**Kick-off: six-wheeled bomb-disposal robot with a manipulator arm**

Police and army disposal teams keep meeting suspect drums in yards and cellars. They want a remotely driven six-wheeled robot that can lift one away while the operator stays back. We plan to build 40 a year.

What it must do:
- Pass an 800 mm doorway, also with a drum in its grip. Chassis at most 1.55 m over the wheels, for lifts and vans.
- Weigh at most 270 kg.
- Drive at 8 km/h on the level. Climb 35° stairs, and 40° slopes for up to a minute.
- Hold an upright 205-litre drum (585 mm over the hoops, 880 mm high) of up to 30 kg, its axis 1.2 m ahead of the front tyres. Lift 75 kg with the arm drawn in.
- Reach 2.4 m above the ground, empty.
- Turn a gripped object about the tool's axis any number of times.
- On an emergency stop, hold still on a slope even if the control electronics have failed. The operator must keep his pictures.
- Work outdoors to IP55, for an hour of mixed work per charge. The teams' chargers are 24 V.
- Talk to the existing operator station: video at 1.2 to 1.4 GHz, data at 400 to 450 MHz, or both by cable.
- Let a technician change batteries and main power fuses in the field with hand tools, without taking off a wheel.

Works cost should stay under €45,000, so tooling has to pay back within a few dozen machines.

We are a special-vehicle builder with machining, sheet-metal, welding, painting, printing and electronics assembly in house. Regular suppliers offer castings, forgings, extrusions, mouldings, gears, springs, composites, hydraulics and drives.

# The design

**What the drum does to the arm**

With the lower arm leaning back 23° and the drum 1.2 m ahead of the tyres, the drum's axis is 2.21 m ahead of the elbow. I allow 25 kg for wrist, claw and jaws and 23 kg for the forearm. The elbow then carries 9.81 × (30 × 2.21 + 25 × 1.6 + 23 × 0.5) = 1,160 N m. About the shoulder it is roughly 950 N m. The wrist pitch axis sees 9.81 × (30 × 1.11 + 25 × 0.5) = 450 N m.

**Fitting six motors between the tyres**

Tyres 400 mm in diameter and 186 wide suit stairs. At the 800 mm limit, less 30 mm a side to steer by, two of them leave 368 mm between. Two in-line motors of 200 mm need 400, so they don't fit there end to end. Right-angle gearboxes would lie along the hull and take the batteries' room.

I keep in-line planetary motors and let each reach out 50 mm past its mounting face, into the rim, inside a turned 6061 housing. The mounting faces are 312 mm apart, and opposite motors clear each other by 12 mm. Overall width is 720 mm.

Two 6205 bearings in each housing keep side loads out of the gearbox. Evenly loaded at the 270 kg limit, a wheel carries 441 N. Sliding sideways at a friction of 0.8, it puts 71 N m on bearings 35 mm apart, or 2.0 kN. With the wheel's weight the outer bearing carries up to 2.6 kN, against a static rating of 7.8. With the drum ahead, a front wheel carries about 1.1 kN and its outer bearing 6.5. That leaves little for bumps, so heavier or wider-set bearings must be worked out before release.

A 40° slope takes 270 × 9.81 × sin 40° × 0.2 / 6 = 57 N m a wheel. The motors give 50 N m rated and 90 peak.

**A rear axle that follows the stairs**

Six rigid wheels would rock over the top step. The rear axle carrier therefore hinges 30° downward. Its 4 kN actuator works on at least 237 mm, which gives 950 N m. Half the robot's weight on that axle, 425 mm behind the hinge, needs 560.

**Lifting without motors in the joints**

A rotary drive of over 1 kN m at the elbow would be dear, and its mass would ride on the arm. Hydraulics would add a pump, hoses and leaks. I buy 24 V ball-screw actuators of 10 kN with holding brakes.

Four stand on the turret: two push the lower arm and two reach past it to the forearm. Elbow actuators on the lower arm would put 7.6 kg more on it. In the drum pose the elbow pair has a 200 mm lever, so it pushes with 5.8 kN of its 20. That push also takes most of the shoulder's moment. At its shortest lever, 73 mm, the pair still gives 1,460 N m, where one actuator would give 730. The price is that the elbow's range depends on the shoulder.

The elbow actuators need a way through, so the lower arm is two milled 6061 beams and not one box. The forearm is a folded and welded box of 3 mm 5052. Its root moment of about 860 N m gives some 13 MPa; beside the cable port in its top it is about 16.

Two more actuators lie inside the boom and pull a crank pin. Their lever is about 29 mm at its shortest, so they give 580 N m against the 450 needed. One would give 290 and fail.

**Slewing on uneven ground**

A crossed-roller ring carries the turret. A self-locking worm gearmotor of 70 N m drives it through 18:84 teeth, for about 310 N m. That holds the drum's 950 N m on a cross slope of 19°. The turret turns 220° each way, so the loom can twist along its axis and no large slip ring is needed.

**A grip that turns for ever**

A grip motor beside the claw would have to orbit with it. I put it inside the hollow roll spindle, fed by a small capsule slip ring.

It gives 15 N m to a Tr14x2 screw, whose 2.8° lead locks itself. A bronze nut pulls 14.5 kN and two links close the jaws. Each jaw gets about 230 N m, or 380 N at the drum 603 mm out. With rubber at a friction of 0.5, two jaws hold 380 N against the drum's 294. Friction alone holds only 1.3 times the drum, where lifting clamps need 2. The claw therefore grips just below the upper hoop, and a ledge of 6.35 mm stainless steel, welded on each jaw's upper edge, carries that hoop. The hoop stands 5.5 mm proud of the drum's wall, and the ledge catches 4 mm of it. A ledge at the tip alone would have the drum's weight behind it; this one runs from 77 mm behind the drum's axis to 99 mm ahead. With half the drum on its free front end it bears about 90 MPa.

The roll drive gives 15 × 3 × 0.95 = 43 N m. It can therefore turn a 30 kg load whose centre is up to 146 mm off the axis.

**Making forty a year**

Casting patterns and moulds would not pay back. Hull, carriers, forearm and covers are mostly laser-cut 5052, folded or flat, and the structures are TIG-welded. On the weldments, seats that must line up are bored or faced after welding. Deck, turret plate, beams, and the turret's and elbow's cheeks are milled from 6061 plate. Pins, spindle and hubs are turned. The camera pod is printed in ASA. The claw's base and plates, fingers and jaws are stainless, since they scrape and get washed down.

**Power, stop and cables**

Two 12.8 V, 75 Ah lithium iron phosphate batteries of 11 kg each stand in the nose. Lead-acid ones would cost less, and their 47 kg would steady the robot, but would bring it to 282 kg before wire, against the limit of 270.

Nine boards of four types share one CAN bus. The stop button breaks the main contactor's coil and the brakes' return switches, so the brakes fall in without any processor. Actuator brakes, worm and grip screw hold the rest. The 12 V supply for cameras and radios is taken ahead of the contactor.

Outdoor wires run in sealed sleeves through glands. Turret, arm and wrist part at circular plugs.

**Building and servicing**

The welded hull gets its axle carriers, electrics, batteries and wheel units. Nose lid, deck with slewing drive, and wheels follow. Then come turret, lower arm, elbow actuators, forearm, shoulder actuators, wrist and claw.

For a battery change, the nose lid comes off and one screw frees the rocker that holds both batteries. With the cables off, the front one lifts out by its handles, and the rear one slides forward and follows. The main fuse sits on the rocker, under the same lid. The four branch fuses face a side hatch in the gap between middle and rear tyre.

**Check against the brief**

- Doorway: met. 720 mm over the tyres; the closed jaws round a drum are 633 mm wide.
- Chassis length: met, 1.39 m against 1.55.
- Mass: to be weighed. The estimate, 264 kg against 270, leaves 2 % for paint, sealant and stock tolerances. The pieces come to 257 kg, and 23 m of wire runs, at no more than 0.3 kg/m on average, add 7. With lead batteries it would be 289.
- Speed: to be timed. On 24 V the robot would do 7.9 km/h, as the motors reach 106 rpm, which is 8 km/h, only when running light. The batteries' 2 × 12.8 V lift that to 7.9 × 25.6 / 24 = 8.4 km/h; loaded tyres roll on a smaller radius, which may take 5 % of it and no more.
- Slope: to be tested. The 57 N m lie below the motors' peak, but six motors at 30 A draw 180 A through a 150 A fuse for a minute, which its time curve must be shown to allow, and the tyres need a friction of 0.84.
- Stairs: to be tested.
- Drum of 30 kg at 1.2 m: met ahead by drive forces, with the hoop on the jaws' ledges; grip on wet paint is to be tested. Round the front axle, drum and wrist tip with 30 × 1.43 + 25 × 0.82 = 63 kg m, while hull, wheels and turret hold about 150 × 0.49 = 74, the forearm 23 × 0.28 = 6 and the arm's other 257 − 150 − 22 − 25 − 23 = 37 kg at least 37 × 0.5 = 18. The 63 are 64 % of these 98, inside the controller's limit whatever the batteries weigh. Abeam, the load would tip the robot on its 534 mm track, so the controller stops slewing and reaching at 80 % of the tipping moment.
- 75 kg drawn in: met at the wrist, slung round the claw's head. 736 N × 0.4 m plus the claw's weight is about 420 N m. Even with the forearm as for the drum, the elbow needs 1,610 N m, or 8.1 kN of its pair's 20, and 75 × 0.72 + 25 × 0.82 = 75 kg m tip the robot forward, 76 % of the 98. The drum jaws themselves are limited to 30 kg.
- Reach: met. The jaw pivots reach about 2.68 m against 2.4.
- Endless turning: met, within the 146 mm offset. A drum must stay upright, as upside down it leaves the ledges and hangs on friction alone: the controller needs a roll lock for drums, which isn't in the model yet.
- Stop and pictures: met by the circuit at the robot's own button, missed from the operator's station: a fail-safe receiver, on radio and cable, must break the button's line without the boards. Whether the existing station can feed it must be checked; the wheel brakes' hold on a 40° slope, 57 N m each, is to be specified and tested.
- IP55: to be tested.
- 24 V: to be checked. The batteries are specified for 200 A for a minute, against the slope's 180, but take no more than 29.2 V as a pair: the teams must say whether their chargers stay below that, and below the charging circuit's 15 A. One hour: to be tested; at 80 % usable charge it allows a mean of 60 A.
- Radio and cable: bands met with bought radios, and there is a tether socket. The teams must say which modulation, data protocol and plug their station uses.
- Field service: met. The side hatch's screws have 26 mm to the middle tyre and need 10 to come out; batteries and main fuse are reached from above.
- Cost: not costed, and lithium adds to it. Quotes and hours must be summed against the €45,000 before release. Bought drives, shared boards and tool-free sheet work serve it.

Two further points stay open. With the forearm low, the long jaws can meet floor or vehicle before the wrist's end switch acts. That could set off a held drum: by the joint sensors, the controller therefore stops arm and drum short of the vehicle and slows them near the floor, which must first be proved with a dummy drum. With the jaws wide open, only about 12 mm of the grip screw's thread is engaged. The full 14.5 kN would press 59 MPa on the bronze, so the controller must also limit the closing current there.

**No live drum yet**

The stop receiver isn't in the model that follows, and holds up its release. So do the wheel bearings, the roll lock for drums, the cost sum and the teams' answers on their chargers and station.

design.py (build123d, millimetres) builds the pieces and their assembly, and ends with product, the parts list, where each made piece names the folder of its shop programs. Part 1 of 5:

FILE: design.py
"""Six-wheeled EOD robot with turret, actuator-driven arm, rolling claw and drum jaws."""

import math
from collections import defaultdict
from contextlib import contextmanager

from build123d import *


# Stock sheet and plate, and the inside radii of the brake
T2, T3, T5, T6, T8, T10, T13, T16, T19 = 1.9, 3.04, 4.76, 6.35, 7.94, 9.53, 12.7, 15.88, 19.05
BEND_R = {T2: 3, T3: 4, T5: 6}
GASKET_T, GASKET_GAP, PAD_T = 2, 1.7, 2.5
PITCH = {3: 0.5, 4: 0.7, 5: 0.8, 6: 1, 8: 1.25, 10: 1.5, 12: 1.75}  # ISO 261 coarse
CLEAR = {3: 3.4, 4: 4.5, 5: 5.5, 6: 6.6, 8: 9, 10: 11, 12: 13.5}  # ISO 273 medium
CLINCH = {4: (5.4, 7.9), 5: (6.4, 8.7)}  # self-clinching nuts: hole and body
GLAND_PITCH, GLAND_HIGH = 1.5, 18  # EN 60423 threads
LEAD_IN, TIGHT = 0.5, 0.02  # chamfers, and the interference of outer bearing rings and dowels
SLIP = 0.03  # a pair of dowels is pressed into one piece, and has this play in the plate that goes over it
SHIM_T = 1  # DIN 988 shims beside each pivot, picked from 0.1 to 2 to suit the weldment

AXLE_GAP, TYRE_R, TYRE_W, TRACK_HALF = 495, 200, 186, 267
TURRET_X, TURRET_YAW = -50, 3
SHOULDER_Z, LOWER_ARM, LEAN = 490, 605, 23
FOREARM, DROOP = 1160, 18
WRIST_UP, ROLL_Z, CLAW_X = 17, -27, 485
DROP_PIVOT = (-70, 125)

# Hull
HULL_HALF, FLOOR_Z, TAIL_X, NOSE_X = 140, 85, -285, 407
HULL_IN, FLOOR_TOP = HULL_HALF - T5, FLOOR_Z + T5
DECK_Z, DECK_HALF, DECK_REAR, DECK_FRONT = 385, 160, -330, 125
DECK_UNDER = DECK_Z - T16
FRAME_T = 11.7  # faced after welding
FRAME_Z = DECK_UNDER - FRAME_T
NOSE_Z, GLACIS_X, LID_REAR = 318, 160, 167
NOSE_TOP = NOSE_Z + T10
LID_Z = NOSE_TOP + GASKET_GAP
LID_TOP = LID_Z + T3
HATCHWAY = (182, -136, 389, 136)
CONSOLE, CONSOLE_TOP = (195, -90, 350, 90), 372
STOP_AT, SWITCH_AT = (228, 30), (300, 45)
NOSE_CAMERA, TAIL_CAMERA, TURRET_CAMERA = (390, 0), (-333, -85), (-135, -155)
CAMERA_EARS = [(-18, -33), (-18, 33)]
NOSE_GLAND = (372, -95)
LID_HANDLE_AT, LID_HANDLE = (240, 118), (12, 90, 26, 14)  # rod, span, rise, bend radius
AXLE_HANDLE_X, AXLE_HANDLE = -10, (16, 170, 38, 20)
DECK_SCREWS = [(x, s * 149) for x in (-315, -225, -135, 35, 112) for s in (-1, 1)] + [(112, -50), (112, 50)]
LID_SCREWS = [(x, s * 148) for x in (176, 250, 324, 398) for s in (-1, 1)] + [(x, s * 60) for x in (176, 398) for s in (-1, 1)]
SKIRT_SCREWS = [(x, DECK_Z - T16 / 2) for x in (-290, -170, 10, 85)]
CARRIER_BOLTS = [(s * 112, z) for s in (-1, 1) for z in (150, 255)]
FEED_HOLE, GROMMET = (80, 250), (25, 32, 38, 3)  # the grommet's bore, groove, flanges and their thickness
FEED_CLIPS, FEED_CLIP_Z = {"front plus": ("Cable clip", 50, -1), "front minus": ("Cable clip", 73, -1), "front bus": ("Loom clip", 88, 1)}, 185  # on the nose wall: piece, y, side of its ear
TAIL_FEED, TAIL_DROP, TAIL_VIDEO = (-112, 152), (112, 195), (-46, 262)  # the cables' ways out
SOCKETS = [(105, 333), (105, 293)]  # tether and charger, in the tail above the rear axle
TAIL_VENT, SIDE_VENT = (55, 333), (110, 338)
ISOLATOR_AT, ISOLATOR_D, ISOLATOR_DEEP, ISOLATOR_STUDS = (-232, 255), 52, 28, [(0, 14), (0, -14)]
ISOLATOR_SCREWS = [(x, z) for x in (-28, 28) for z in (-28, 28)]
SIDE_HATCH, SIDE_OPENING = (-277, 210, -81, 345), (-260, 227, -98, 328)  # to the fuses and the tray's boards
SIDE_SCREWS = [(x, z) for x in (-269, -209, -149, -89) for z in (218, 337)] + [(-269, 277.5), (-89, 277.5)]  # hexagon heads, for a spanner behind the tyre
BRANCH_AT, BRANCH_Y = (-232, 274), -92  # the branch fuses face the hatch, in the gap between middle and rear tyre
FUSE_BRACKET, FUSE_BRACKET_SCREWS = (-200, -58, 232, 314), [(-70, 246), (-70, 300)]  # its front, inner edge, bottom and top
BATTERY, BATTERY_X, POST = (168, 260, 208), (127, 296), (66, 100, 3)  # BCI group 24
BATTERY_Z, RAIL_Y = FLOOR_TOP + 7, 100  # the front axle's feed runs underneath
BATTERY_TOP = BATTERY_Z + BATTERY[2]
TERMINALS = {"minus": (0, -1, 110), "rear link": (0, 1, -60), "front link": (1, -1, 180), "plus": (1, 1, 270)}  # battery, side, bearing of the lug
SIDE_PAD, SIDE_PAD_Z = (120, 30, 4), 265
CLAMP_X, CLAMP_PAD, CLAMP_Z = (125, 275), (30, 40), BATTERY_TOP + 2
CLAMP_TOP, CLAMP_SCREW, CLAMP_SEAT, CLAMP_WIDE = CLAMP_Z + T10, (196, 0), (10.5, 1), 56
FUSE_AT, FUSE_EARS, FUSE_STUDS = (278, -23), [(0, -50), (0, 50)], [(0, -34), (0, 0), (0, 34)]
BRIDGE_AT, BRIDGE_W = (25, 298), 20
TRAY, TRAY_WING, MOUNT_H = (-275, -130, -95, 130), ((8, -74), 42, 102), 20
TRAY_Z, TIE_POST = FLOOR_TOP + MOUNT_H, (TURRET_X - 5, 9, 32)
TRAY_MOUNTS = [(x, s * 88) for x in (-245, -87) for s in (-1, 1)]
CONTACTOR_AT, CONTACTOR_H, CONTACTOR_EARS, CONTACTOR_STUDS = (-160, 88), 60, [(0, -33), (0, 33)], [(0, -14), (0, 14)]
BLOCKS, BLOCK_EARS, MINUS_BAR_AT, SIDE_CLIP = ("Branch fuses", "Minus bar"), [(30, -21), (30, 21)], (-35, -73), (-62, 245)
BLOCK_STUDS, BLOCK_H, BLOCK_INLET_H = [(-30, -18), (-30, 0), (-30, 18), (30, 0)], 12, 22
CLIPS, CLIP_EAR = {"Large clip": 10, "Cable clip": 6.5, "Loom clip": 5.5, "Small clip": 4}, 11  # bores
BRIDGE_CLIPS = {"main": ("Large clip", 100, 1), "minus": ("Large clip", -73, -1), "console": ("Loom clip", -48, 1), "standing": ("Small clip", 86, -1)}  # piece, y, side of its ear
LUG_T = 2  # room for the cable lugs

# Boards: length, width
DRIVE_BOARD, MAIN_BOARD, ARM_BOARD = (120, 80), (170, 86), (90, 70)
BOARD_T = {DRIVE_BOARD: 1.6, MAIN_BOARD: 2.4, ARM_BOARD: 1.6}
BOARD_INSET, BOARD_HOLE, STANDOFF_H, STANDOFF_D = 5, 3.2, 15, 4.2
MOTOR_SOCKET, SOCKET_PEGS = (38, 31), [(-8, 2.3), (8, 2.3)]  # Mega-Fit 2x2
HEAT_BLOCK, HEAT_BLOCK_T = (-50, 6, 50, 23), 8  # under the wheel bridges, faced to its thickness
GAP_PADS = {T5: ("Thin gap pad", 3), T3: ("Thick gap pad", 5)}  # by the wall behind, with their free thickness: 0.75 and 1 of squeeze take up the stock's scatter
TRAY_BOARDS = [(DRIVE_BOARD, -233, -63), (DRIVE_BOARD, -233, 63), (MAIN_BOARD, -147, -42)]

# Axle carriers, about their axle, x away from the hull
BOX_BACK, BOX_FRONT, BOX_LOW, BOX_HIGH, BOX_BEVEL = NOSE_X - AXLE_GAP, 72, 120, 276, 28
WHEEL_FACE = HULL_HALF + T16
BOX_HALF = WHEEL_FACE - T13
BOX_LID, BOX_OPENING = (-86, -142, 44, 142), (-69, -125, 27, 125)
BOX_LID_Z = BOX_HIGH + T6 + GASKET_GAP
BOX_SCREWS = [(x, y) for x in (-77.5, 35.5) for y in (-133, -45, 45, 133)]
BOX_BOARD_Z = 220
TOW_BOLTS = [(10, -25), (10, 25)]
TETHER_EYE = (10, 0)  # on the rear lid, for the tether's cable grip: it takes the pull, midway between the tyres
DROP_TOP, DROP_FOOT = (-352, 385), (-335, 95)  # 290 between the pins, and 424 at full drop
DROP_PIN_D, DROP_BOSS_D, BOSS_PROUD, BOSS_SOCKET = 25, 36, 0.5, 14
CARRIER_LUG_TOP, CARRIER_LUG_TOE, CARRIER_LUG_TIP = BOX_HIGH - 6, BOX_FRONT - BOX_BEVEL - 5, 8  # where its legs end, and their depth there

# Wheel units, z outward from the carrier's face
HOUSING_D, HOUSING_PILOT, HOUSING_PCD, HOUSING_FLANGE = 140, 100, 122, 10
PILOT_LONG, SEAL_GROOVE, SEAL_Z = 8, 97.6, -4  # ISO 3601 O-ring 97 x 1.5
SEAL_LEAD, SEAL_LEAD_ANGLE = 2, 30  # the O-ring's lead-in on each bore that takes a wheel unit
SEAL_MOUTH = HOUSING_PILOT + 2 * SEAL_LEAD * math.tan(math.radians(SEAL_LEAD_ANGLE))
MOTOR_FACE, MOTOR_WEB, MOTOR_PCD, MOTOR_LONG = 50, 10, 78, 200
AXLE_D, BEARING_OD, BEARING_W, BEARING_Z = 25, 52, 15, (58, 93)  # ISO 15, 6205
HUB_Z, HUB_FACE, HUB_END, HUB_PILOT, HUB_SEAL, WHEEL_PCD = 109, 132, 142, 60, 40, 100
AXLE_KEYS = [(8, 32, 35, AXLE_D), (8, 28, 124.5, AXLE_D)]  # width, length, place, shaft
KEYS = {4: (4, 2.5, 1.8), 6: (6, 3.5, 2.8), 8: (7, 4, 3.3)}  # DIN 6885 A: height, depth in shaft and in hub
RIM_R, BEAD_R, RIM_HALF, RIM_T = 108, 88, 73, 5  # ETRTO 7 inch bead seat
TYRE_MID = TRACK_HALF - WHEEL_FACE
KNOB_ROWS, KNOB_H, CROWN_R = 26, 8, 190

# Turret
RING_ID, RING_OD, RING_W, RING_PITCH, RING_INNER_PCD, RING_OUTER_PCD = 160, 295, 35, 227.5, 184, 270
RING_Z, RING_SEAT, DECK_HOLE = DECK_Z - 2, RING_OD + 0.1, 244
PLATE_Z = RING_Z + RING_W + 3
PLATE_TOP = PLATE_Z + T16
PLATE_REAR, PLATE_FRONT, PLATE_HALF, HUB_BOSS = -190, 185, 196, 44
HUB_SEAT, HUB_SEAT_Z = 212, PLATE_Z + 1.5  # faced after welding
V_RING, SEAL_TRACK, SEAL_TRACK_Z = (15, 14.3, 20), 332, PLATE_Z + 0.5  # V-ring VA-300: height, body and fitted width; its lip's track is faced with the hub's seat
SLEW_MODULE, SLEW_TEETH, SLEW_PINION, SLEW_FACE, SLEW_GEAR_Z = 2.5, 84, 18, 22, 339
SLEW_GEAR_PILOT = (RING_ID - 0.1, RING_Z - SLEW_GEAR_Z, RING_Z - SLEW_GEAR_Z + 4)  # diameter, from, to; ground once the teeth are hardened
PINION_X = TURRET_X - SLEW_MODULE * (SLEW_TEETH + SLEW_PINION) / 2
SLEW_MOTOR_Z, PINION_SEAT, PINION_HUB, PINION_LONG, PINION_BORE = 316, 6, 16, 40, 20
SLEW_KEY, SLEW_SHAFT_END = (6, 36, PINION_SEAT + PINION_LONG / 2, PINION_BORE), PINION_SEAT + PINION_LONG - 0.5
SLEW_MOTOR_SCREWS = [(x, y) for x in (-30, 30) for y in (-28, 28)]
BRACKET_Y, SLEW_PILOT = 123, 40
BRACKET_SCREWS = [(x, s * BRACKET_Y) for x in (-225, -170) for s in (-1, 1)]
BRACKET_DOWELS = [(-197.5, s * BRACKET_Y) for s in (-1, 1)]  # with the ring's seat and the motor's pilot they hold the gears' centres to 0.2, and the right one takes the tooth force
DOWEL_SLOT = (8, 10)  # for the left dowel; it points at the right one, so their distance needn't match
BAY_REAR, BAY_FRONT, BAY_HALF, BAY_TOP = -165, -27, 101, 506
BAY_BOARDS = [(-90, -43), (-90, 43)]
BAY_SCREWS = [(x + T10 / 2, y) for x in (BAY_REAR, BAY_FRONT) for y in (-68, 0, 68)]
BAY_LID = (BAY_REAR, -BAY_HALF, BAY_FRONT + T10, BAY_HALF)
BAY_SOCKETS, BAY_LOOM_SOCKET, BAY_REAR_GLAND = {"shoulder": (87, 466), "elbow": (85, 493)}, (40, 478), (30, 480)
LEAD_CLIPS, SENSOR_CLIP = {"shoulder": (86, 96), "elbow": (101, 78)}, (-130, 172)
ANCHOR = (150, SHOULDER_Z)

# Lower arm, z from shoulder to elbow
BEAM_Y, BEAM_T, BEAM_HALF, BEAM_TOP = 150, 47.8, 45, 490
BEAM_IN, BEAM_OUT = BEAM_Y - BEAM_T / 2, BEAM_Y + BEAM_T / 2
FORK_IN, FORK_OUT = BEAM_IN - SHIM_T - 2.2, BEAM_OUT + SHIM_T + 2.2
BEAM_POCKET, POCKET_R, BEAM_FLOOR, COVER_FROM, COVER_TO = (-31, 65, 31, 378), 12, 7, 50, 390
COVER_SCREWS = [(s * 38, 66 + 44 * k) for s in (-1, 1) for k in range(8)]
CHEEK_SCREWS = [(x, z) for x in (-27, 27) for z in (410, 470)]
CHEEK_DOWELS = [(0, 404), (0, 478)]
CROSS_Z, CROSS_D, CROSS_PILOT = 95, 40, 17
BEAM_GLANDS, SENSOR_HOLE, CHEEK_CLIP = [(0, 200), (0, 335)], (25, 358), (-25, 515)
SHOULDER_LUG, PIN_HEAD_PCD = (95, 570), 34
PIVOT_D, PIVOT_SEAT, WRIST_PIVOT_D, WRIST_SEAT, DROP_SEAT = 30, 34, 20, 23, 28  # ISO 3547 bushes
CAP_D, CAP_H, CAP_PCD = 58, 10, 46
SEAT_CHAMFER = {PIVOT_SEAT: 2, WRIST_SEAT: 1.5, DROP_SEAT: 1.5}  # clears the bend under a bush's flange
MAGNET_SEAT, MAGNET_CUP, FLAT_HALF = (6.1, 3), (14, 7), 8
PIN_D, EYE_D, PIN_END, PIN_FLOAT = 16, 20, 5, 0.4
E_CLIPS = {PIN_D: (12, 1.3, 23), EYE_D: (15, 1.5, 29)}  # DIN 6799: groove, thickness, outside
CLEVIS_HALF = 13

# Forearm, x from elbow to wrist
BOOM_HALF, BOOM_ROOT, BOOM_TIP_R, BOOM_TAPER, BOOM_MOUTH = 71, 410, 53, 0.7, FOREARM - 85
SPAR_IN = BOOM_HALF - T13
ELBOW_Y = (T13 / 2 + SPAR_IN) / 2
ELBOW_HALF, NECK_FROM, NECK_TO, SKIN_END, SKIN_LOW = 107, 170, 255, 480, -60
NECK_ANGLE = math.degrees(math.atan2(ELBOW_HALF - BOOM_HALF - T3, NECK_TO - NECK_FROM))
RIDGE, RIDGE_BACK, RIDGE_FALL = (30, 114), 6, 5
ELBOW_LUG, TUBE_D = (216, 42), 50
SHELF_Z, SHELF_FRONT, SHELF_SOCKET, RISER_GLAND, ELBOW_BOARD_X = 36, 168, (50, 88), (0, 80), 103
RADIO, RADIO_Y, RADIO_SCREWS = (80, 50, 20), 30, [(-33, 0), (33, 0)]
AERIAL_X, AERIAL_H = -42, 350
HATCH, HATCH_OPENING = (8, -62, 140, 62), (22, -47, 126, 47)
HATCH_SCREWS = [(x, s * 54.5) for x in (17, 74, 131) for s in (-1, 1)]
MAST_AT, MAST_PCD, MAST_FLANGE = ((HATCH[0] + HATCH[2]) / 2, 0), 56, 8
RAIL_X, RAIL_SCREWS = 345, [(0, y) for y in (-48, -16, 16, 48)]
MOUNT_AT, MOUNT_SCREWS = (392, 12), [(x, z) for x in (-24, 8) for z in (-38, 32)]
PANEL_SCREWS = [(x, z) for x in (16, 76) for z in (-45, 78)]
PORT_X, PORT_SCREWS = 590, [(x, y) for x in (-34, 34) for y in (-20, 20)]
BOOM_SIDE_SCREWS, BOOM_TOP_SCREWS, BOOM_TIP_SCREWS = [(612, -43), (680, -7), (680, 27)], [(680, -48), (680, 48)], [(1030, -20), (1030, 20), (1060, 0)]
ROOF_SCREWS, ROOF_REAR_SCREWS = [(290, -48), (290, 48)], [(-38, -92), (-38, 92)]  # these and the boom's blank the threads for accessories
BOOM_GLAND, ROOT_GLAND = (1055, 0), (0, 38)
FLOOR_TIES, TIE_HALF = (690, 950), 7
PITCH_ANCHOR = (746, -16)
PITCH_D, PITCH_Y, CRANK_R, CRANK_ANGLE, CRANK_D, CRANK_SEAT = 60, 30.3, 52, 130, 25, 8  # the lever is 29 mm or more over the whole range
TIP_IN, TIP_CROWN = BOOM_HALF - T3 - T8, 28
TIP_NOTCH = [(FOREARM + x, z, r) for x, z, r in ((-60, 70, 0), (-60, 11, 8), (-33, 11, 8), (-22, TIP_CROWN, 10), (18, TIP_CROWN, 10), (30, 19, 8), (70, 19, 0), (70, 70, 0))]

# Wrist, about its pivot
WRIST_HALF, WRIST_LOW, WRIST_HIGH, WRIST_REAR, WRIST_FRONT = BOOM_HALF + SHIM_T + 1.7, -81, 31, 60, 300
MID_WALL, MID_WALL_T, FRONT_WALL = 198, 20, 266
WRIST_SCREWS = {"rear": [(68, z) for z in (-62, -25, 12)], "mid": [(208, z) for z in (-68, -46, -24)], "front": [(x, z) for x in (274, 292) for z in (-58, -25, 8)]}
WRIST_DOWELS = {"mid": [(208, -57), (208, 20)], "front": [(283, -72), (283, 22)]}  # line up the two bearing seats
WRIST_COVER_SCREWS, WRIST_EDGE_SCREWS = {"rear": [(68, -45), (68, 45)], "front": [(283, -58), (283, 58)]}, [(86, 21), (163, 21)]
FRONT_TAPER, REAR_TAPER, FRONT_CUP_X, REAR_CUP_X = (50, 80, 20, 15.5), (30, 55, 17, 13), 271, 214  # ISO 355 32010 and 32006
ROLL_MODULE, ROLL_TEETH, ROLL_PINION, ROLL_GEAR_X, ROLL_FACE = 1.5, 54, 18, 222, 14
ROLL_GEAR_BORE, CONE_SPACER = REAR_TAPER[0] + 0.02, (36, 3)  # the 32006's abutment diameter and its room for the cage
ROLL_MOTOR_X, ROLL_MOTOR_ANGLE, SMALL_MOTOR_PCD = 213, 37, 35
ROLL_KEY = (4, 20, ROLL_GEAR_X - ROLL_MOTOR_X + 12, 12)
SPINDLE_TAIL, SPINDLE_END, HEAD_D, SPINDLE_BORE, SPINDLE_SEAL = 188, 366, 68, 43, 62
SPINDLE_FLOOR, SPINDLE_KEY = ROLL_GEAR_X + ROLL_FACE + 6, (8, 18, ROLL_GEAR_X + ROLL_FACE - 9.5, REAR_TAPER[0])
FRONT_SHOULDER, REAR_SHOULDER, CUP_CHAMFER, ROLL_MOTOR_SEAT, ROLL_MOTOR_PILOT = 72, 48, 1, 43, 26.2
SLIP_TAB_Y, WRIST_BOARD_AT, SENSOR_GLAND = -38, (130, -33), (130, -45)
POD, POD_TOP, POD_WALL = (90, -32, 180, 32), 135, 3
POD_SOCKET, POD_CAMERA, POD_LAMP_GLAND = (0, 113), (0, 104), (0, 54)
POD_BULKHEAD, POD_OPENING = 132, (137, -26, 166, 26)
POD_SCREWS = [(x, y) for x in (POD_BULKHEAD - 4, 173) for y in (-25, 25)]
LAMPS, POINTER_AT, POINTER_SCREWS = [(250, -42), (250, 42)], (350, 48), [(276, 0), (290, 0)]

# Claw, about the middle between the jaw pivots
# A lead screw draws a nut back, and two links from the nut pull the fingers' ears: 15 N m at the screw give these newtons at the nut and at each jaw.
NUT_PULL, SQUEEZE = 14500, 380
SCREW_D, SCREW_LEAD = 14, 2  # ISO 2904 Tr14x2; its lead of 2.8 degrees locks itself
THRUST_BEARING, SCREW_BUSH, TANG = (15, 28, 4), (15, 17, 8), (8, 10)  # ISO 3031 AXK 1528 between washers; the motor shaft's flats
JAW_Y, EAR_R, EAR_BACK, LINK_L, LINK_R, LINK_PIN_D, LINK_EYE, NUT_PIN_Y = 47, 35, 10, 30, 11.5, 12, 12.1, 12
BASE_X, BASE_FLANGE, BASE_FRONT, TONGUE_HALF = SPINDLE_END - CLAW_X, 8, -59, 19
GRIP_FACE, GRIP_MOTOR_TURN, MOTOR_SCREW_SEAT = BASE_X - 3, 45, (8, 27.8)  # the motor's screw heads sit ahead of the thrust bearing's closed room, just under the slot's floor
COLLAR_X, THRUST_X, SLOT_FLOOR = GRIP_FACE + 4.2, GRIP_FACE + 20, GRIP_FACE + 32
NUT_TRAVEL, NUT_LONG, NUT_HALF, NUT_PLAY, FORK_HALF = (-3.5, 21), 38, 12, 0.1, 10  # the jaws swing from -6 to 35 degrees
NUT_REAR, NUT_HEEL, GUIDE_KEY = SLOT_FLOOR - NUT_TRAVEL[0], 6, (8, 32)
GUIDE_X = NUT_REAR + NUT_HEEL + NUT_TRAVEL[1]  # the keys' rear ends stop the nut as the jaws open
NUT_GROOVE, TANG_SLOT = (GUIDE_KEY[0] + 2 * NUT_PLAY, KEYS[GUIDE_KEY[0]][2]), (TANG[0] + 0.1, TANG[1] + 0.3)  # width and depth
HEAD_PCD, HEAD_ANGLES = 56, (65, 90, 115, 245, 270, 295)
TONGUE_Y = 22
TONGUE_SCREWS, TONGUE_DOWELS = [(x, s * TONGUE_Y) for x in (-97, -66) for s in (-1, 1)], [(-81, -TONGUE_Y), (-81, TONGUE_Y)]
JAW_HUB_D, JAW_BOLTS, FLANGE_Z = 22, [(40, 45), (97, 70)], 18
DRUM_X, DRUM_R, BOW_R, TOUCH_ANGLE = 625, 287, 516, 20
LINING_T, HEEL_PAD_T, HEEL_PAD = 3, 6, (16, 93, 125)  # rubber; the pad's depth and its bearings from the drum's centre
BAND_R, BAND_FROM, BAND_TO, BAND_TAIL, BAND_HALF = BOW_R + T6, -35, 13, 235, 30
TIP_FROM, TIP_TO, TIP_HALF, LAP_ANGLE, LAP_Z = 8, 28, 28, 10.5, 14
LEDGE_FROM, LEDGE_TO, LEDGE_GAP = 0, 20, 1.5  # the drum's hoop stands 5.5 proud of its wall
BAND_HOLES, TIP_HOLES, JAW_HOLE = [6.5 - 4.8 * k for k in range(9)], [16.5, 21, 25.5], 25
TAIL_HOLES, TAIL_HOLE, JAW_BOLT_HOLE = [20 + 38 * k for k in range(6)], 20, 8.2
KNOB_AT = (152, 108)
BACKLASH = {SLEW_MODULE: 0.15, ROLL_MODULE: 0.1}


# ---------------------------------------------------------------- sketching aids

WAY = {"x": Vector(1, 0, 0), "y": Vector(0, 1, 0), "z": Vector(0, 0, 1)}
CUT, KEEP = Mode.SUBTRACT, Mode.INTERSECT


def polar(r, angle, about=(0, 0)):
    return about[0] + r * math.cos(math.radians(angle)), about[1] + r * math.sin(math.radians(angle))


def circle_of(d, count, start=0, about=(0, 0)):
    return [polar(d / 2, start + 360 * k / count, about) for k in range(count)]


def moved(points, by):
    return [(u + by[0], v + by[1]) for u, v in points]


def rect(u0, v0, u1, v1, r=0):
    return [(u0, v0, r), (u1, v0, r), (u1, v1, r), (u0, v1, r)]


def across(axis, at):
    """The sketch plane square to an axis; its coordinates are (y, z), (x, z) or (x, y). A plane stands for its own z."""
    if isinstance(axis, Plane):
        return axis.offset(at)
    return {"x": Plane.YZ.offset(at), "y": Plane.XZ.offset(-at), "z": Plane.XY.offset(at)}[axis]


def outline(plane, corners):
    """A closed sketch through corners (u, v), or (u, v, radius) where they are rounded."""
    spots = [Vector(*c[:2]) for c in corners]
    turns = []
    for k, corner in enumerate(corners):
        here, r = spots[k], corner[2] if len(corner) > 2 else 0
        back, on = (spots[k - 1] - here).normalized(), (spots[(k + 1) % len(spots)] - here).normalized()
        half = math.radians(back.get_angle(on)) / 2
        reach = r / math.tan(half)
        turns.append((here + back * reach, here + (back + on).normalized() * (r / math.sin(half) - r), here + on * reach) if r else (here,))
    lines = [Edge.make_line(turns[k - 1][-1], turn[0]) for k, turn in enumerate(turns) if (turns[k - 1][-1] - turn[0]).length > 1e-6]
    return plane * Face(Wire(lines + [Edge.make_three_point_arc(*turn) for turn in turns if len(turn) == 3]))


def lobes(*circles):
    """Corners of the outline wrapped anticlockwise round circles (u, v, r); a negative r is a hollow."""
    corners = []
    normals = [math.atan2(b[1] - a[1], b[0] - a[0]) - math.acos((a[2] - b[2]) / math.dist(a[:2], b[:2])) for a, b in zip(circles, circles[1:] + circles[:1])]
    for k, (u, v, r) in enumerate(circles):
        sweep_angle = (normals[k] - normals[k - 1]) % math.tau - math.tau * (r < 0)
        parts = 2 if r and sweep_angle > 2.5 else 1
        for part in range(parts):
            corners.append((*polar(r / math.cos(sweep_angle / parts / 2), math.degrees(normals[k - 1] + sweep_angle * (part + 0.5) / parts), (u, v)), abs(r)))
    return corners


def folded(path, t):
    """Corners of a bent sheet's section: one face runs along the path, and the metal lies to its left."""
    spots, near, far = [Vector(*p) for p in path], [], []
    ways = [(b - a).normalized() for a, b in zip(spots, spots[1:])]
    for here, before, after in zip(spots, ways[:1] + ways, ways + ways[-1:]):
        turn = before.cross(after).Z
        other = here + Vector(-before.Y - after.Y, before.X + after.X) * (t / (1 + before.dot(after)))
        bent = abs(turn) > 1e-9
        near.append((here.X, here.Y, bent * (BEND_R[t] + t * (turn > 0))))
        far.append((other.X, other.Y, bent * (BEND_R[t] + t * (turn < 0))))
    return near + far[::-1]


def along(axis, start, end):
    return (axis.z_dir if isinstance(axis, Plane) else WAY[axis]) * math.copysign(1, end - start)


def prism(axis, start, end, corners, mode=Mode.ADD):
    """Extrudes an outline between two places on an axis."""
    extrude(outline(across(axis, start), corners), abs(end - start), dir=along(axis, start, end), mode=mode)


def rounds(axis, start, end, points, d, mode=Mode.ADD):
    """Extrudes circles between two places on an axis."""
    with BuildSketch(across(axis, start)) as circles:
        with Locations(*points):
            Circle(d / 2)
    extrude(circles.sketch, abs(end - start), dir=along(axis, start, end), mode=mode)


def holes(axis, start, end, points, d):
    rounds(axis, start, end, points, d, CUT)


def tapped(axis, start, end, points, m):
    """Blind threads, with the tap drill two pitches deeper."""
    holes(axis, start, end, points, m)
    holes(axis, end, end + math.copysign(2 * PITCH[m], end - start), points, round(m - PITCH[m] + 0.01, 1))


def countersunk(axis, start, end, points, m):
    """Clearance holes with seats for ISO 10642 heads."""
    holes(axis, start, end, points, CLEAR[m])
    for point in points:
        with Locations(Plane(across(axis, start).from_local_coords(point), z_dir=along(axis, start, end))):
            Cone(1.12 * m, m / 2, 0.62 * m, align=(Align.CENTER, Align.CENTER, Align.MIN), mode=CUT)


def eased(axis, start, end, point, d, angle=45):
    """A chamfer at the mouth of a bore, at that angle to its axis."""
    size = abs(end - start)
    with Locations(Plane(across(axis, start).from_local_coords(point), z_dir=along(axis, start, end))):
        Cone(d / 2 + size * math.tan(math.radians(angle)), d / 2, size, align=(Align.CENTER, Align.CENTER, Align.MIN), mode=CUT)


def bush_seat(t, point, d, faces=None):
    """Through a plate from y = 0 to t, chamfered on the faces that may take the flange."""
    holes("y", 0, t, [point], d)
    for face in faces or (0, t):
        eased("y", face, abs(face - SEAT_CHAMFER[d]), point, d)


def turned(corners, mode=Mode.ADD):
    """Revolves a section about Z; corners are (diameter, z), or (diameter, z, chamfer)."""
    spots, section = [Vector(c[0] / 2, c[1]) for c in corners], []
    for k, corner in enumerate(corners):
        sides = (spots[k - 1], spots[(k + 1) % len(spots)])
        section += [spots[k] + (side - spots[k]).normalized() * corner[2] for side in sides] if len(corner) > 2 else [spots[k]]
    revolve(outline(Plane.XZ, [(p.X, p.Y) for p in section]), Axis.Z, mode=mode)


def ring(inner, outer, start, end, edge=0):
    turned([(d, z, edge) if edge else (d, z) for d, z in ((inner, start), (outer, start), (outer, end), (inner, end))])


def hexagon(start, end, flats, mode=Mode.ADD):
    prism("z", start, end, circle_of(flats / math.cos(math.pi / 6), 6), mode)


def keyseat(width, length, z, shaft):
    """DIN 6885 seat on the +x side of a shaft along Z."""
    prism("x", shaft / 2 - KEYS[width][1], shaft / 2 + 0.1, rect(-width / 2, z - length / 2, width / 2, z + length / 2, width / 2), CUT)


def keyway(width, start, end, bore):  # the broach rounds the corners to 0.25; they are drawn sharp
    prism("z", start, end, rect(0, -width / 2, bore / 2 + KEYS[width][2], width / 2), CUT)


def gear_sketch(module, teeth, z):
    """Involute teeth of 20 degrees, the first centred on +x."""
    pitch_r, angle = module * teeth / 2, math.radians(20)
    base, root, tip = pitch_r * math.cos(angle), pitch_r - 1.25 * module, pitch_r + module

    def half_tooth(r):
        roll = math.acos(min(base / r, 1))
        return math.degrees((math.pi * module / 2 - BACKLASH[module]) / (2 * pitch_r) + math.tan(angle) - angle - math.tan(roll) + roll)

    radii = [max(base, root), (max(base, root) + tip) / 2 - 0.2 * module, tip]
    step = 360 / teeth
    tooth = [Edge.make_three_point_arc(*[polar(r, side * half_tooth(r)) for r in radii]) for side in (-1, 1)]
    tooth += [Edge.make_line(*[polar(r, side * half_tooth(r)) for r in (root, base)]) for side in (-1, 1) if base > root]
    tooth += [Edge.make_three_point_arc(*[polar(tip, side * half_tooth(tip)) for side in (-1, 0, 1)]), Edge.make_line(polar(root, half_tooth(root)), polar(root, step - half_tooth(root)))]
    return Pos(0, 0, z) * Face(Wire([edge.rotate(Axis.Z, k * step) for k in range(teeth) for edge in tooth]))


def board_holes(size, at=(0, 0), crosswise=False):
    u, v = (s / 2 - BOARD_INSET for s in (size[::-1] if crosswise else size))
    return moved([(-u, -v), (u, -v), (u, v), (-u, v)], at)


def boom_half_depth(x):
    slope = math.radians(BOOM_TAPER)
    return BOOM_TIP_R / math.cos(slope) + (FOREARM - x) * math.tan(slope)


def on_bow(r, angle):
    """A point on the left jaw's bow; the angle runs forward from abeam."""
    return polar(r, 90 - angle, polar(DRUM_R + LINING_T - BOW_R, 90 - TOUCH_ANGLE, (DRUM_X, 0)))


def bow_plane(angle):
    """Square to the bow: z runs outward from its centre, y upward."""
    return Plane(on_bow(0, 0), x_dir=polar(1, 180 - angle), z_dir=polar(1, 90 - angle))


CENTRE = [(0, 0)]
ROOF_PLANE = Plane(Pos(RIDGE[0], 0, RIDGE[1]) * Rot(0, RIDGE_FALL, 0))
AERIAL_PLANE = Plane(Pos(RIDGE[0], 0, RIDGE[1]) * Rot(0, -RIDGE_BACK, 0))
BOOM_PLANE = Plane(Pos(0, 0, boom_half_depth(0)) * Rot(0, BOOM_TAPER, 0))
BELLY_PLANE = Plane(Pos(0, 0, -boom_half_depth(0)) * Rot(0, -BOOM_TAPER, 0))
NECK_PLANE = Plane((NECK_FROM, -ELBOW_HALF, 0), x_dir=polar(1, NECK_ANGLE), z_dir=polar(1, NECK_ANGLE - 90))
ROOF_LINE = [(-80, -20), (-80, 30), polar(-85, RIDGE_BACK, RIDGE), RIDGE, polar(385, -RIDGE_FALL, RIDGE), (440, boom_half_depth(440))]
CRANK_PIN = polar(CRANK_R, CRANK_ANGLE)
ROLL_MOTOR_AT = polar(ROLL_MODULE * (ROLL_TEETH + ROLL_PINION) / 2, ROLL_MOTOR_ANGLE, (0, ROLL_Z))
ROLL_MOTOR_SCREWS = circle_of(SMALL_MOTOR_PCD, 4, 0, ROLL_MOTOR_AT)
HEAD_SCREWS = [polar(HEAD_PCD / 2, a) for a in HEAD_ANGLES]
MAST_SCREWS = circle_of(MAST_PCD, 6)
RING_SCREWS = circle_of(RING_OUTER_PCD, 12, 15, (TURRET_X, 0))
HOUSING_SCREWS = circle_of(HOUSING_PCD, 6, 30, (0, TYRE_R))
CLIP_SCREWS = [(x, s * (y - CLIP_EAR)) for x, y in LEAD_CLIPS.values() for s in (-1, 1)] + moved([SENSOR_CLIP], (0, CLIP_EAR))
REAR_FACING_EARS = [(-x, y) for x, y in CAMERA_EARS]
EAR = polar(EAR_R, 270 - EAR_BACK, (0, JAW_Y))
LINK_ANGLE = math.degrees(math.asin((EAR[1] - NUT_PIN_Y) / LINK_L))
NUT_PIN = polar(-LINK_L, LINK_ANGLE, EAR)
GRIP_MOTOR_SCREWS = circle_of(SMALL_MOTOR_PCD, 4, GRIP_MOTOR_TURN)
BRIDGE_SCREWS = [(0, y + s * CLIP_EAR) for _, y, s in BRIDGE_CLIPS.values()]
FEED_CLIP_SCREWS = [(y + s * CLIP_EAR, FEED_CLIP_Z) for _, y, s in FEED_CLIPS.values()]
MINUS_BAR_SCREWS, SIDE_CLIP_SCREWS = moved(BLOCK_EARS, MINUS_BAR_AT), moved([SIDE_CLIP], (-CLIP_EAR, 0))
BRANCH_SCREWS = moved([(v, u) for u, v in BLOCK_EARS], BRANCH_AT)
PINS = {"Anchor pin": (EYE_D, FORK_OUT - FORK_IN + 2 * T16), "Long pin": (EYE_D, 2 * BOOM_HALF),
        "Short pin": (PIN_D, 2 * (CLEVIS_HALF + T13)), "Jaw pin": (PIN_D, 2 * (TONGUE_HALF + T8))}  # diameter, grip
SHOULDER_PIN_L, ELBOW_SHAFT_L, WRIST_SHAFT_L = PINS["Anchor pin"][1] - 1, 2 * (BEAM_OUT + T16) - 1, 2 * (WRIST_HALF + T13) - 1
CRANK_PIN_L, WRIST_SET_Y = 2 * (WRIST_HALF + CRANK_SEAT) - 0.6, TIP_IN + T8 / 2
BUSHES = {"Pivot bush": (PIVOT_D, PIVOT_SEAT, 16, 42), "Drop bush": (DROP_PIN_D, DROP_SEAT, 11.5, 35), "Wrist bush": (WRIST_PIVOT_D, WRIST_SEAT, 11.5, 30)}  # bore, outside, length, flange
GLANDS = {"Small gland": (12, 4), "Gland M12": (12, 6), "Arm gland": (16, 8.5), "Gland M16": (16, 10), "Gland M20": (20, 10), "Feed gland": (20, 12.5)}  # thread, bore
PANEL_SOCKETS = {"Turret socket": (20, 23, 15), "Arm socket": (16, 17, 13), "Actuator socket": (16, 12, 12)}  # M23, M17 and IEC 61076-2-111 M12: panel thread, coupling thread, stand-out
SOCKET_TAIL = 10
SHIMS = {"Pivot shim": (PIVOT_D, 42), "Drop shim": (DROP_PIN_D, 35), "Wrist shim": (WRIST_PIVOT_D, 28)}


# ---------------------------------------------------------------- hull

def hull_half(side):
    """A side and half of the floor; the two halves are welded along the keel."""
    wall = side * HULL_HALF
    prism("x", TAIL_X + T6, NOSE_X - T6, folded([(0, FLOOR_Z), (wall, FLOOR_Z), (wall, FRAME_Z)][::side], T5))
    prism("y", 0, wall, [(DECK_FRONT, FRAME_Z), (GLACIS_X, NOSE_TOP), (GLACIS_X, NOSE_Z), (NOSE_X, NOSE_Z), (NOSE_X, DECK_Z), (DECK_FRONT, DECK_Z)], CUT)
    holes("y", 0, wall, [(0, TYRE_R)], HOUSING_PILOT + 2)
    holes("y", 0, wall, [DROP_PIVOT], DROP_BOSS_D + 0.2)
    holes("y", 0, wall, [BRIDGE_AT], CLEAR[6])
    holes("z", FLOOR_Z, FLOOR_TOP, TRAY_MOUNTS, CLEAR[6])


def make_right_hull_half():
    with BuildPart() as half:
        hull_half(-1)
        prism("y", -HULL_HALF, 0, rect(*SIDE_OPENING, 10), CUT)
        holes("y", -HULL_HALF, 0, SIDE_SCREWS + SIDE_CLIP_SCREWS, 4)
    return half.part


def make_left_hull_half():
    with BuildPart() as half:
        hull_half(1)
        holes("y", 0, HULL_HALF, [ISOLATOR_AT], ISOLATOR_D + 0.5)
        holes("y", 0, HULL_HALF, moved(ISOLATOR_SCREWS, ISOLATOR_AT), 4)
        holes("y", 0, HULL_HALF, [SIDE_VENT], 12)
    return half.part


def flat_cover(t, edge, r, screws, opening=None):
    """A cover for M4 screws or, with an opening, its gasket."""
    with BuildPart() as cover:
        prism("z", 0, t, rect(*edge, r))
        holes("z", 0, t, screws, CLEAR[4])
        if opening:
            prism("z", 0, t, rect(*opening, 6), CUT)
    return cover.part


def make_side_hatch():
    return flat_cover(T3, SIDE_HATCH, 6, SIDE_SCREWS)


def make_side_gasket():
    return flat_cover(GASKET_T, SIDE_HATCH, 6, SIDE_SCREWS, SIDE_OPENING)


def hull_section(top):
    r = BEND_R[T5] + T5
    return [(-HULL_HALF, top), (-HULL_HALF, FLOOR_Z, r), (HULL_HALF, FLOOR_Z, r), (HULL_HALF, top)]


def make_tail_wall():
    with BuildPart() as wall:
        prism("x", TAIL_X, TAIL_X + T6, hull_section(FRAME_Z))
        holes("x", TAIL_X, TAIL_X + T6, [TAIL_FEED, *SOCKETS], 20)
        holes("x", TAIL_X, TAIL_X + T6, [TAIL_DROP], 16)
        holes("x", TAIL_X, TAIL_X + T6, [TAIL_VIDEO, TAIL_VENT], 12)
        holes("x", TAIL_X, TAIL_X + T6, FUSE_BRACKET_SCREWS, 5)
    return wall.part


def make_fuse_bracket():
    (front, inner, low, high), wall = FUSE_BRACKET, TAIL_X + T6
    with BuildPart() as bracket:
        prism("z", low, high, folded([(wall, inner), (wall, BRANCH_Y), (front, BRANCH_Y)], T3))
        holes("x", wall, wall + T3, FUSE_BRACKET_SCREWS, CLEAR[5])
        holes("y", BRANCH_Y, BRANCH_Y + T3, BRANCH_SCREWS, CLINCH[4][0])
    return bracket.part


def make_nose_wall():
    with BuildPart() as wall:
        prism("x", NOSE_X - T6, NOSE_X, hull_section(NOSE_Z))
        holes("x", NOSE_X - T6, NOSE_X, CARRIER_BOLTS, CLEAR[10])
        holes("x", NOSE_X - T6, NOSE_X, [FEED_HOLE], GROMMET[1])
        holes("x", NOSE_X - T6, NOSE_X, FEED_CLIP_SCREWS, 4)
    return wall.part


def make_deck_frame():
    with BuildPart() as frame:
        prism("z", FRAME_Z, DECK_UNDER, rect(DECK_REAR, -DECK_HALF, DECK_FRONT, DECK_HALF, 2))
        prism("z", FRAME_Z, DECK_UNDER, rect(-275, -136, 100, 136, 10), CUT)
        holes("z", FRAME_Z, DECK_UNDER, DECK_SCREWS, 8)
        holes("z", FRAME_Z, DECK_UNDER, moved(REAR_FACING_EARS, TAIL_CAMERA), 4)
    return frame.part


def make_nose_frame():
    with BuildPart() as frame:
        prism("z", NOSE_Z, NOSE_TOP, rect(GLACIS_X, -DECK_HALF, NOSE_X, DECK_HALF, 2))
        tongue = [(HATCHWAY[0], 20, 6), (CLAMP_SCREW[0] + 10, 10, 8), (CLAMP_SCREW[0] + 10, -10, 8), (HATCHWAY[0], -20, 6)]
        prism("z", NOSE_Z, NOSE_TOP, rect(*HATCHWAY, 6) + tongue, CUT)
        holes("z", NOSE_Z, NOSE_TOP, [CLAMP_SCREW], 10)
        holes("z", NOSE_Z, NOSE_TOP, LID_SCREWS, 5)
    return frame.part


def make_glacis():
    with BuildPart() as plate:
        prism("y", -DECK_HALF, DECK_HALF, folded([(DECK_FRONT, FRAME_Z), (GLACIS_X, NOSE_TOP)], T5))
    return plate.part


def make_wheel_pad():
    with BuildPart() as pad:
        ring(HOUSING_PILOT, HOUSING_D + 4, 0, T16)
        eased("z", T16, T16 - SEAL_LEAD, (0, 0), HOUSING_PILOT, SEAL_LEAD_ANGLE)
        holes("z", 0, T16, circle_of(HOUSING_PCD, 6, 30), 8)
    return pad.part


def make_drop_boss():
    face = T5 + BOSS_PROUD
    with BuildPart() as boss:
        turned([(12, -30), (44, -30, 1), (44, 0), (DROP_BOSS_D, 0), (DROP_BOSS_D, face, LEAD_IN), (DROP_PIN_D, face, LEAD_IN), (DROP_PIN_D, face - BOSS_SOCKET), (12, face - BOSS_SOCKET)])
    return boss.part


def make_drop_pin():
    neck, d = BOSS_SOCKET + WHEEL_FACE + 0.5 - HULL_HALF - BOSS_PROUD, DROP_PIN_D - 0.04
    with BuildPart() as pin:
        turned([(12.5, 0), (d, 0, 1), (d, neck), (36, neck), (36, neck + 3, LEAD_IN), (12.5, neck + 3)])
    return pin.part


def make_tail_lug():
    (x, z), low = DROP_TOP, FRAME_Z - 12
    with BuildPart() as lug:
        prism("y", 0, T13, [(TAIL_X, FRAME_Z - 50), (TAIL_X, FRAME_Z), (DECK_REAR, FRAME_Z), (DECK_REAR, DECK_UNDER - 1), (x + 18, z + 19, 16), (x - 19, z + 19, 18),
                            (x - 19, low, 30), (DECK_REAR + 14, low, 10)])
        holes("y", 0, T13, [DROP_TOP], PIN_D)
    return lug.part


def make_deck():
    with BuildPart() as deck:
        prism("z", DECK_UNDER, DECK_Z, rect(DECK_REAR, -DECK_HALF, DECK_FRONT, DECK_HALF, 2))
        holes("z", DECK_UNDER, DECK_Z, [(TURRET_X, 0)], DECK_HOLE)
        holes("z", RING_Z, DECK_Z, [(TURRET_X, 0)], RING_SEAT)
        holes("z", DECK_UNDER, DECK_Z, RING_SCREWS, 10)
        holes("z", DECK_UNDER, DECK_Z, DECK_SCREWS + BRACKET_SCREWS, CLEAR[8])
        holes("z", DECK_UNDER, DECK_Z, BRACKET_DOWELS, 8 - TIGHT)
        for side in (-1, 1):
            tapped("y", side * DECK_HALF, side * (DECK_HALF - 11), SKIRT_SCREWS, 5)
    return deck.part


def make_skirt():
    with BuildPart() as skirt:
        prism("y", 0, T3, [(DECK_REAR, DECK_Z, 2), (DECK_REAR, 366, 2), (-38, 364, 12), (50, 275, 8), (200, 285, 8), (200, 325, 8), (DECK_FRONT + 3, DECK_Z, 4)])
        holes("y", 0, T3, SKIRT_SCREWS, CLEAR[5])
    return skirt.part


def nose_lid_outline():
    return rect(LID_REAR, 2 - DECK_HALF, NOSE_X, DECK_HALF - 2, 6)


def make_nose_lid():
    with BuildPart() as lid:
        prism("z", 0, T3, nose_lid_outline())
        prism("z", 0, T3, rect(CONSOLE[0] + 6, CONSOLE[1] + 6, CONSOLE[2] - 6, CONSOLE[3] - 6, 6), CUT)
        holes("z", 0, T3, LID_SCREWS, CLEAR[5])
        holes("z", 0, T3, [(LID_HANDLE_AT[0] + u * LID_HANDLE[1] / 2, v * LID_HANDLE_AT[1]) for u in (-1, 1) for v in (-1, 1)], CLEAR[6])
        holes("z", 0, T3, moved(CAMERA_EARS, NOSE_CAMERA), CLINCH[4][0])
        holes("z", 0, T3, [NOSE_GLAND], 12.3)
    return lid.part


def make_nose_gasket():
    with BuildPart() as gasket:
        prism("z", 0, GASKET_T, nose_lid_outline())
        prism("z", 0, GASKET_T, rect(*HATCHWAY, 6), CUT)
        holes("z", 0, GASKET_T, LID_SCREWS, CLEAR[5])
    return gasket.part


def console_line():
    return [(CONSOLE[2], LID_TOP), (CONSOLE[2], CONSOLE_TOP), (CONSOLE[0], CONSOLE_TOP), (CONSOLE[0], LID_TOP)]


def make_console():
    with BuildPart() as console:
        prism("y", CONSOLE[1] + T3, CONSOLE[3] - T3, folded(console_line(), T3))
        holes("z", LID_TOP, CONSOLE_TOP, [STOP_AT, SWITCH_AT], 22.3)  # IEC 60947-5-1 panel holes
    return console.part


def make_console_side():
    with BuildPart() as side:
        prism("y", 0, T3, folded(console_line(), T3)[:4])
    return side.part


def handle(d, span, rise, r, thread):
    with BuildPart() as bar:
        with BuildLine(Plane.XZ) as path:
            FilletPolyline((-span / 2, 0), (-span / 2, rise), (span / 2, rise), (span / 2, 0), radius=r)
        with BuildSketch():
            with Locations((-span / 2, 0)):
                Circle(d / 2)
        sweep(path=path.line)
        tapped("z", 0, 1.5 * thread + 1, [(-span / 2, 0), (span / 2, 0)], thread)
    return bar.part


def make_lid_handle():
    return handle(*LID_HANDLE, 6)


def make_axle_handle():
    return handle(*AXLE_HANDLE, 8)


def make_battery_rail():
    """The batteries slide on a pair, and stand between their horns."""
    rear, front = BATTERY_X[0] - BATTERY[0] / 2 - 0.5, BATTERY_X[1] + BATTERY[0] / 2 + 0.5
    horn = [(12, FLOOR_TOP), (12, BATTERY_Z + 22), (4, BATTERY_Z + 22), (0, BATTERY_Z + 12), (0, BATTERY_Z)]
    with BuildPart() as rail:
        prism("y", 0, T13, [(front + x, z) for x, z in horn] + [(rear - x, z) for x, z in horn[::-1]])
    return rail.part

def make_battery_pad():
    length, width, t = SIDE_PAD
    with BuildPart() as pad:
        prism("z", 0, t, rect(-length / 2, -width / 2, length / 2, width / 2, 5))
    return pad.part


def make_battery_clamp():
    """A rocker: one screw in the nose frame presses it on both batteries, whatever their heights. Its head carries the main fuse.
    The screw's 3 N m give 1.5 kN, and the rocker bears 7.5. Should the screw back off, the frame stops the rocker within 2 mm."""
    rear, front, neck, half = CLAMP_X[0] - CLAMP_PAD[0] / 2, CLAMP_X[1] + CLAMP_PAD[0] / 2, FUSE_AT[0] - 12, CLAMP_PAD[1] / 2
    right, left = FUSE_AT[1] - 57, FUSE_AT[1] + 57
    flank = [(neck, half), (CLAMP_SCREW[0], CLAMP_WIDE / 2), (rear, half)]
    with BuildPart() as rocker:
        prism("z", 0, T10, [(x, y, 3) for x, y in (*[(x, -y) for x, y in flank[::-1]], (neck, right), (front, right), (front, left), (neck, left), *flank)])
        holes("z", T10, T10 - CLAMP_SEAT[1], [CLAMP_SCREW], CLAMP_SEAT[0])
        holes("z", 0, T10, moved(FUSE_EARS, FUSE_AT), 4)
    return rocker.part


def make_cable_bridge():
    half = HULL_IN - 0.1
    with BuildPart() as bar:
        Box(BRIDGE_W, 2 * half, T13)
        holes("z", -T13, T13, BRIDGE_SCREWS, 4)
        for side in (-1, 1):
            tapped("y", side * half, side * (half - 13), CENTRE, 6)
    return bar.part


def make_clamp_pad():
    with BuildPart() as pad:
        prism("z", 0, PAD_T, rect(-CLAMP_PAD[0] / 2, -CLAMP_PAD[1] / 2, CLAMP_PAD[0] / 2, CLAMP_PAD[1] / 2, 3))
    return pad.part


def make_heat_block():
    with BuildPart() as block:
        prism("z", 0, HEAT_BLOCK_T, rect(*HEAT_BLOCK, 2))
    return block.part


def make_board_tray():
    (post, half, high), (ends, inner, outer) = TIE_POST, TRAY_WING
    with BuildPart() as tray:
        right, left = ([(TRAY[2], inner, 3), (end, inner, 5), (end, outer, 5), (TRAY[2], outer, 3), (*TRAY[2:], 5), (TRAY[0], TRAY[3], 5)] for end in ends)
        prism("z", 0, T3, left + [(x, -y, r) for x, y, r in right[::-1]])
        prism("y", -half, half, folded([(TRAY[2], 0), (post, 0), (post, high)], T3))  # the turret loom's tie post
        holes("z", 0, T3, TRAY_MOUNTS, CLEAR[6])
        holes("z", 0, T3, moved(CONTACTOR_EARS, CONTACTOR_AT), CLINCH[5][0])
        holes("z", 0, T3, MINUS_BAR_SCREWS, CLINCH[4][0])
        holes("z", 0, T3, [p for size, *at in TRAY_BOARDS for p in board_holes(size, at, True)], STANDOFF_D)
    return tray.part


def bare_board(size, pegs=()):
    with BuildPart() as board:
        prism("z", 0, BOARD_T[size], rect(-size[0] / 2, -size[1] / 2, size[0] / 2, size[1] / 2))
        holes("z", 0, BOARD_T[size], [*board_holes(size), *pegs], BOARD_HOLE)
    return board.part


def make_drive_board():
    return bare_board(DRIVE_BOARD, [p for at in both_sides(MOTOR_SOCKET) for p in moved(SOCKET_PEGS, at)])


def make_wheel_board():
    return bare_board(DRIVE_BOARD)


def make_main_board():
    return bare_board(MAIN_BOARD)


def make_arm_board():
    return bare_board(ARM_BOARD)


# ---------------------------------------------------------------- axle carriers

def box_line():
    return [(BOX_BACK, BOX_HIGH), (BOX_BACK, BOX_LOW), (BOX_FRONT - BOX_BEVEL, BOX_LOW), (BOX_FRONT, BOX_LOW + BOX_BEVEL),
            (BOX_FRONT, BOX_HIGH - BOX_BEVEL), (BOX_FRONT - BOX_BEVEL, BOX_HIGH)]


def axle_shell(feed):
    prism("y", -BOX_HALF, BOX_HALF, folded(box_line(), T5))
    holes("x", BOX_BACK, 0, board_holes(DRIVE_BOARD, (0, BOX_BOARD_Z)), STANDOFF_D)
    holes("x", BOX_BACK, 0, [FEED_HOLE], feed)


def make_front_shell():
    with BuildPart() as shell:
        axle_shell(GROMMET[1])
        holes("x", BOX_BACK, 0, CARRIER_BOLTS, CLEAR[10])
        holes("z", BOX_LOW, TYRE_R, TOW_BOLTS, CLEAR[10])
    return shell.part


def make_rear_shell():
    with BuildPart() as shell:
        axle_shell(20)
    return shell.part


def housing_seat():
    """The plate serves on either side, so both mouths have the lead-in."""
    holes("y", 0, T13, [(0, TYRE_R)], HOUSING_PILOT)
    for face in (0, T13):
        eased("y", face, abs(face - SEAL_LEAD), (0, TYRE_R), HOUSING_PILOT, SEAL_LEAD_ANGLE)
    holes("y", 0, T13, HOUSING_SCREWS, 8)


def make_end_plate():
    with BuildPart() as plate:
        prism("y", 0, T13, folded(box_line(), T5)[:6])
        housing_seat()
    return plate.part


def make_swing_arm():
    pivot = (-AXLE_GAP - DROP_PIVOT[0], DROP_PIVOT[1])
    with BuildPart() as arm:
        prism("y", 0, T13, folded(box_line(), T5)[:6])
        prism("y", 0, T13, lobes((-60, BOX_LOW, 0), (-60, 230, 0), (*pivot, 26), (BOX_BACK, BOX_LOW, 0)))
        housing_seat()
        bush_seat(T13, pivot, DROP_SEAT)
    return arm.part


def make_carrier_lug():
    """Its legs run on to the axle top and to the floor's fold, where the shell is stiff."""
    eye, top, toe, tip = (-AXLE_GAP - DROP_FOOT[0], DROP_FOOT[1]), CARRIER_LUG_TOP, CARRIER_LUG_TOE, CARRIER_LUG_TIP
    with BuildPart() as lug:
        prism("y", 0, T13, lobes((BOX_BACK, top, 0), (BOX_BACK - tip, top, 0), (eye[0] + 20, eye[1] + 50, -30), (*eye, 19), (toe, BOX_LOW - tip, 0), (toe, BOX_LOW, 0)))
        prism("y", 0, T13, folded(box_line(), T5)[:6], CUT)
        holes("y", 0, T13, [eye], PIN_D)
    return lug.part


def make_axle_top():
    with BuildPart() as top:
        prism("z", 0, T6, rect(BOX_BACK, -WHEEL_FACE, BOX_FRONT - BOX_BEVEL + 2, WHEEL_FACE, 2))
        prism("z", 0, T6, rect(*BOX_OPENING, 6), CUT)
        holes("z", 0, T6, BOX_SCREWS, 5)
    return top.part


def carrier_lid():
    prism("z", 0, T5, rect(*BOX_LID, 6))
    holes("z", 0, T5, BOX_SCREWS, CLEAR[5])


def make_rear_lid():  # it has no handle, which would stand in the tail camera's view
    with BuildPart() as lid:
        carrier_lid()
        holes("z", 0, T5, [TETHER_EYE], CLEAR[8])
    return lid.part


def make_axle_lid():
    with BuildPart() as lid:
        carrier_lid()
        holes("z", 0, T5, [(AXLE_HANDLE_X, s * AXLE_HANDLE[1] / 2) for s in (-1, 1)], CLEAR[8])
    return lid.part


def make_axle_gasket():
    with BuildPart() as gasket:
        prism("z", 0, GASKET_T, rect(*BOX_LID, 6))
        prism("z", 0, GASKET_T, rect(*BOX_OPENING, 6), CUT)
        holes("z", 0, GASKET_T, BOX_SCREWS, CLEAR[5])
    return gasket.part


def make_tow_plate():
    with BuildPart() as plate:
        prism("z", 0, T6, rect(-10, -45, 135, 45, 6))
        holes("z", 0, T6, TOW_BOLTS, CLEAR[10])
        holes("z", 0, T6, [(108, 0)], 24)
    return plate.part


# ---------------------------------------------------------------- wheel units

def make_hub_housing():
    web, end, pilot = MOTOR_FACE + MOTOR_WEB, HUB_Z + 8, HOUSING_PILOT - 0.15
    shoulder, seat = BEARING_Z[0] + BEARING_W, BEARING_OD - TIGHT
    groove = [(pilot, SEAL_Z - 1), (SEAL_GROOVE, SEAL_Z - 1), (SEAL_GROOVE, SEAL_Z + 1), (pilot, SEAL_Z + 1)]
    with BuildPart() as housing:
        turned([(93, -PILOT_LONG, LEAD_IN), (pilot, -PILOT_LONG, LEAD_IN), *groove, (pilot, 0), (HOUSING_D, 0, LEAD_IN), (HOUSING_D, HOUSING_FLANGE, LEAD_IN),
                (104, HOUSING_FLANGE), (104, web, 2), (66, web), (66, end, 1),
                (seat, end, LEAD_IN), (seat, BEARING_Z[1]), (46, BEARING_Z[1]), (46, shoulder), (seat, shoulder), (seat, MOTOR_FACE, LEAD_IN), (93, MOTOR_FACE)])
        holes("z", 0, HOUSING_FLANGE, circle_of(HOUSING_PCD, 6, 30), CLEAR[8])
        holes("z", MOTOR_FACE, web, circle_of(MOTOR_PCD, 4, 45), CLEAR[6])
    return housing.part


def make_axle():
    stub, seat, collar = AXLE_D - 0.02, AXLE_D + 0.01, BEARING_Z[0]
    with BuildPart() as axle:
        turned([(0, 16), (stub, 16, 1), (stub, collar - 4), (31, collar - 4), (31, collar), (seat, collar), (seat, HUB_END - 2, LEAD_IN),
                (17.5, HUB_END - 2), (17.5, HUB_END + 2), (20, HUB_END + 2), (20, HUB_END + 26, 1.2), (0, HUB_END + 26)])
        for key in AXLE_KEYS:
            keyseat(*key)
    return axle.part


def make_bearing_spacer():
    with BuildPart() as spacer:
        ring(AXLE_D + 0.3, 32, 0, BEARING_Z[1] - BEARING_Z[0] - BEARING_W, 0.3)
    return spacer.part
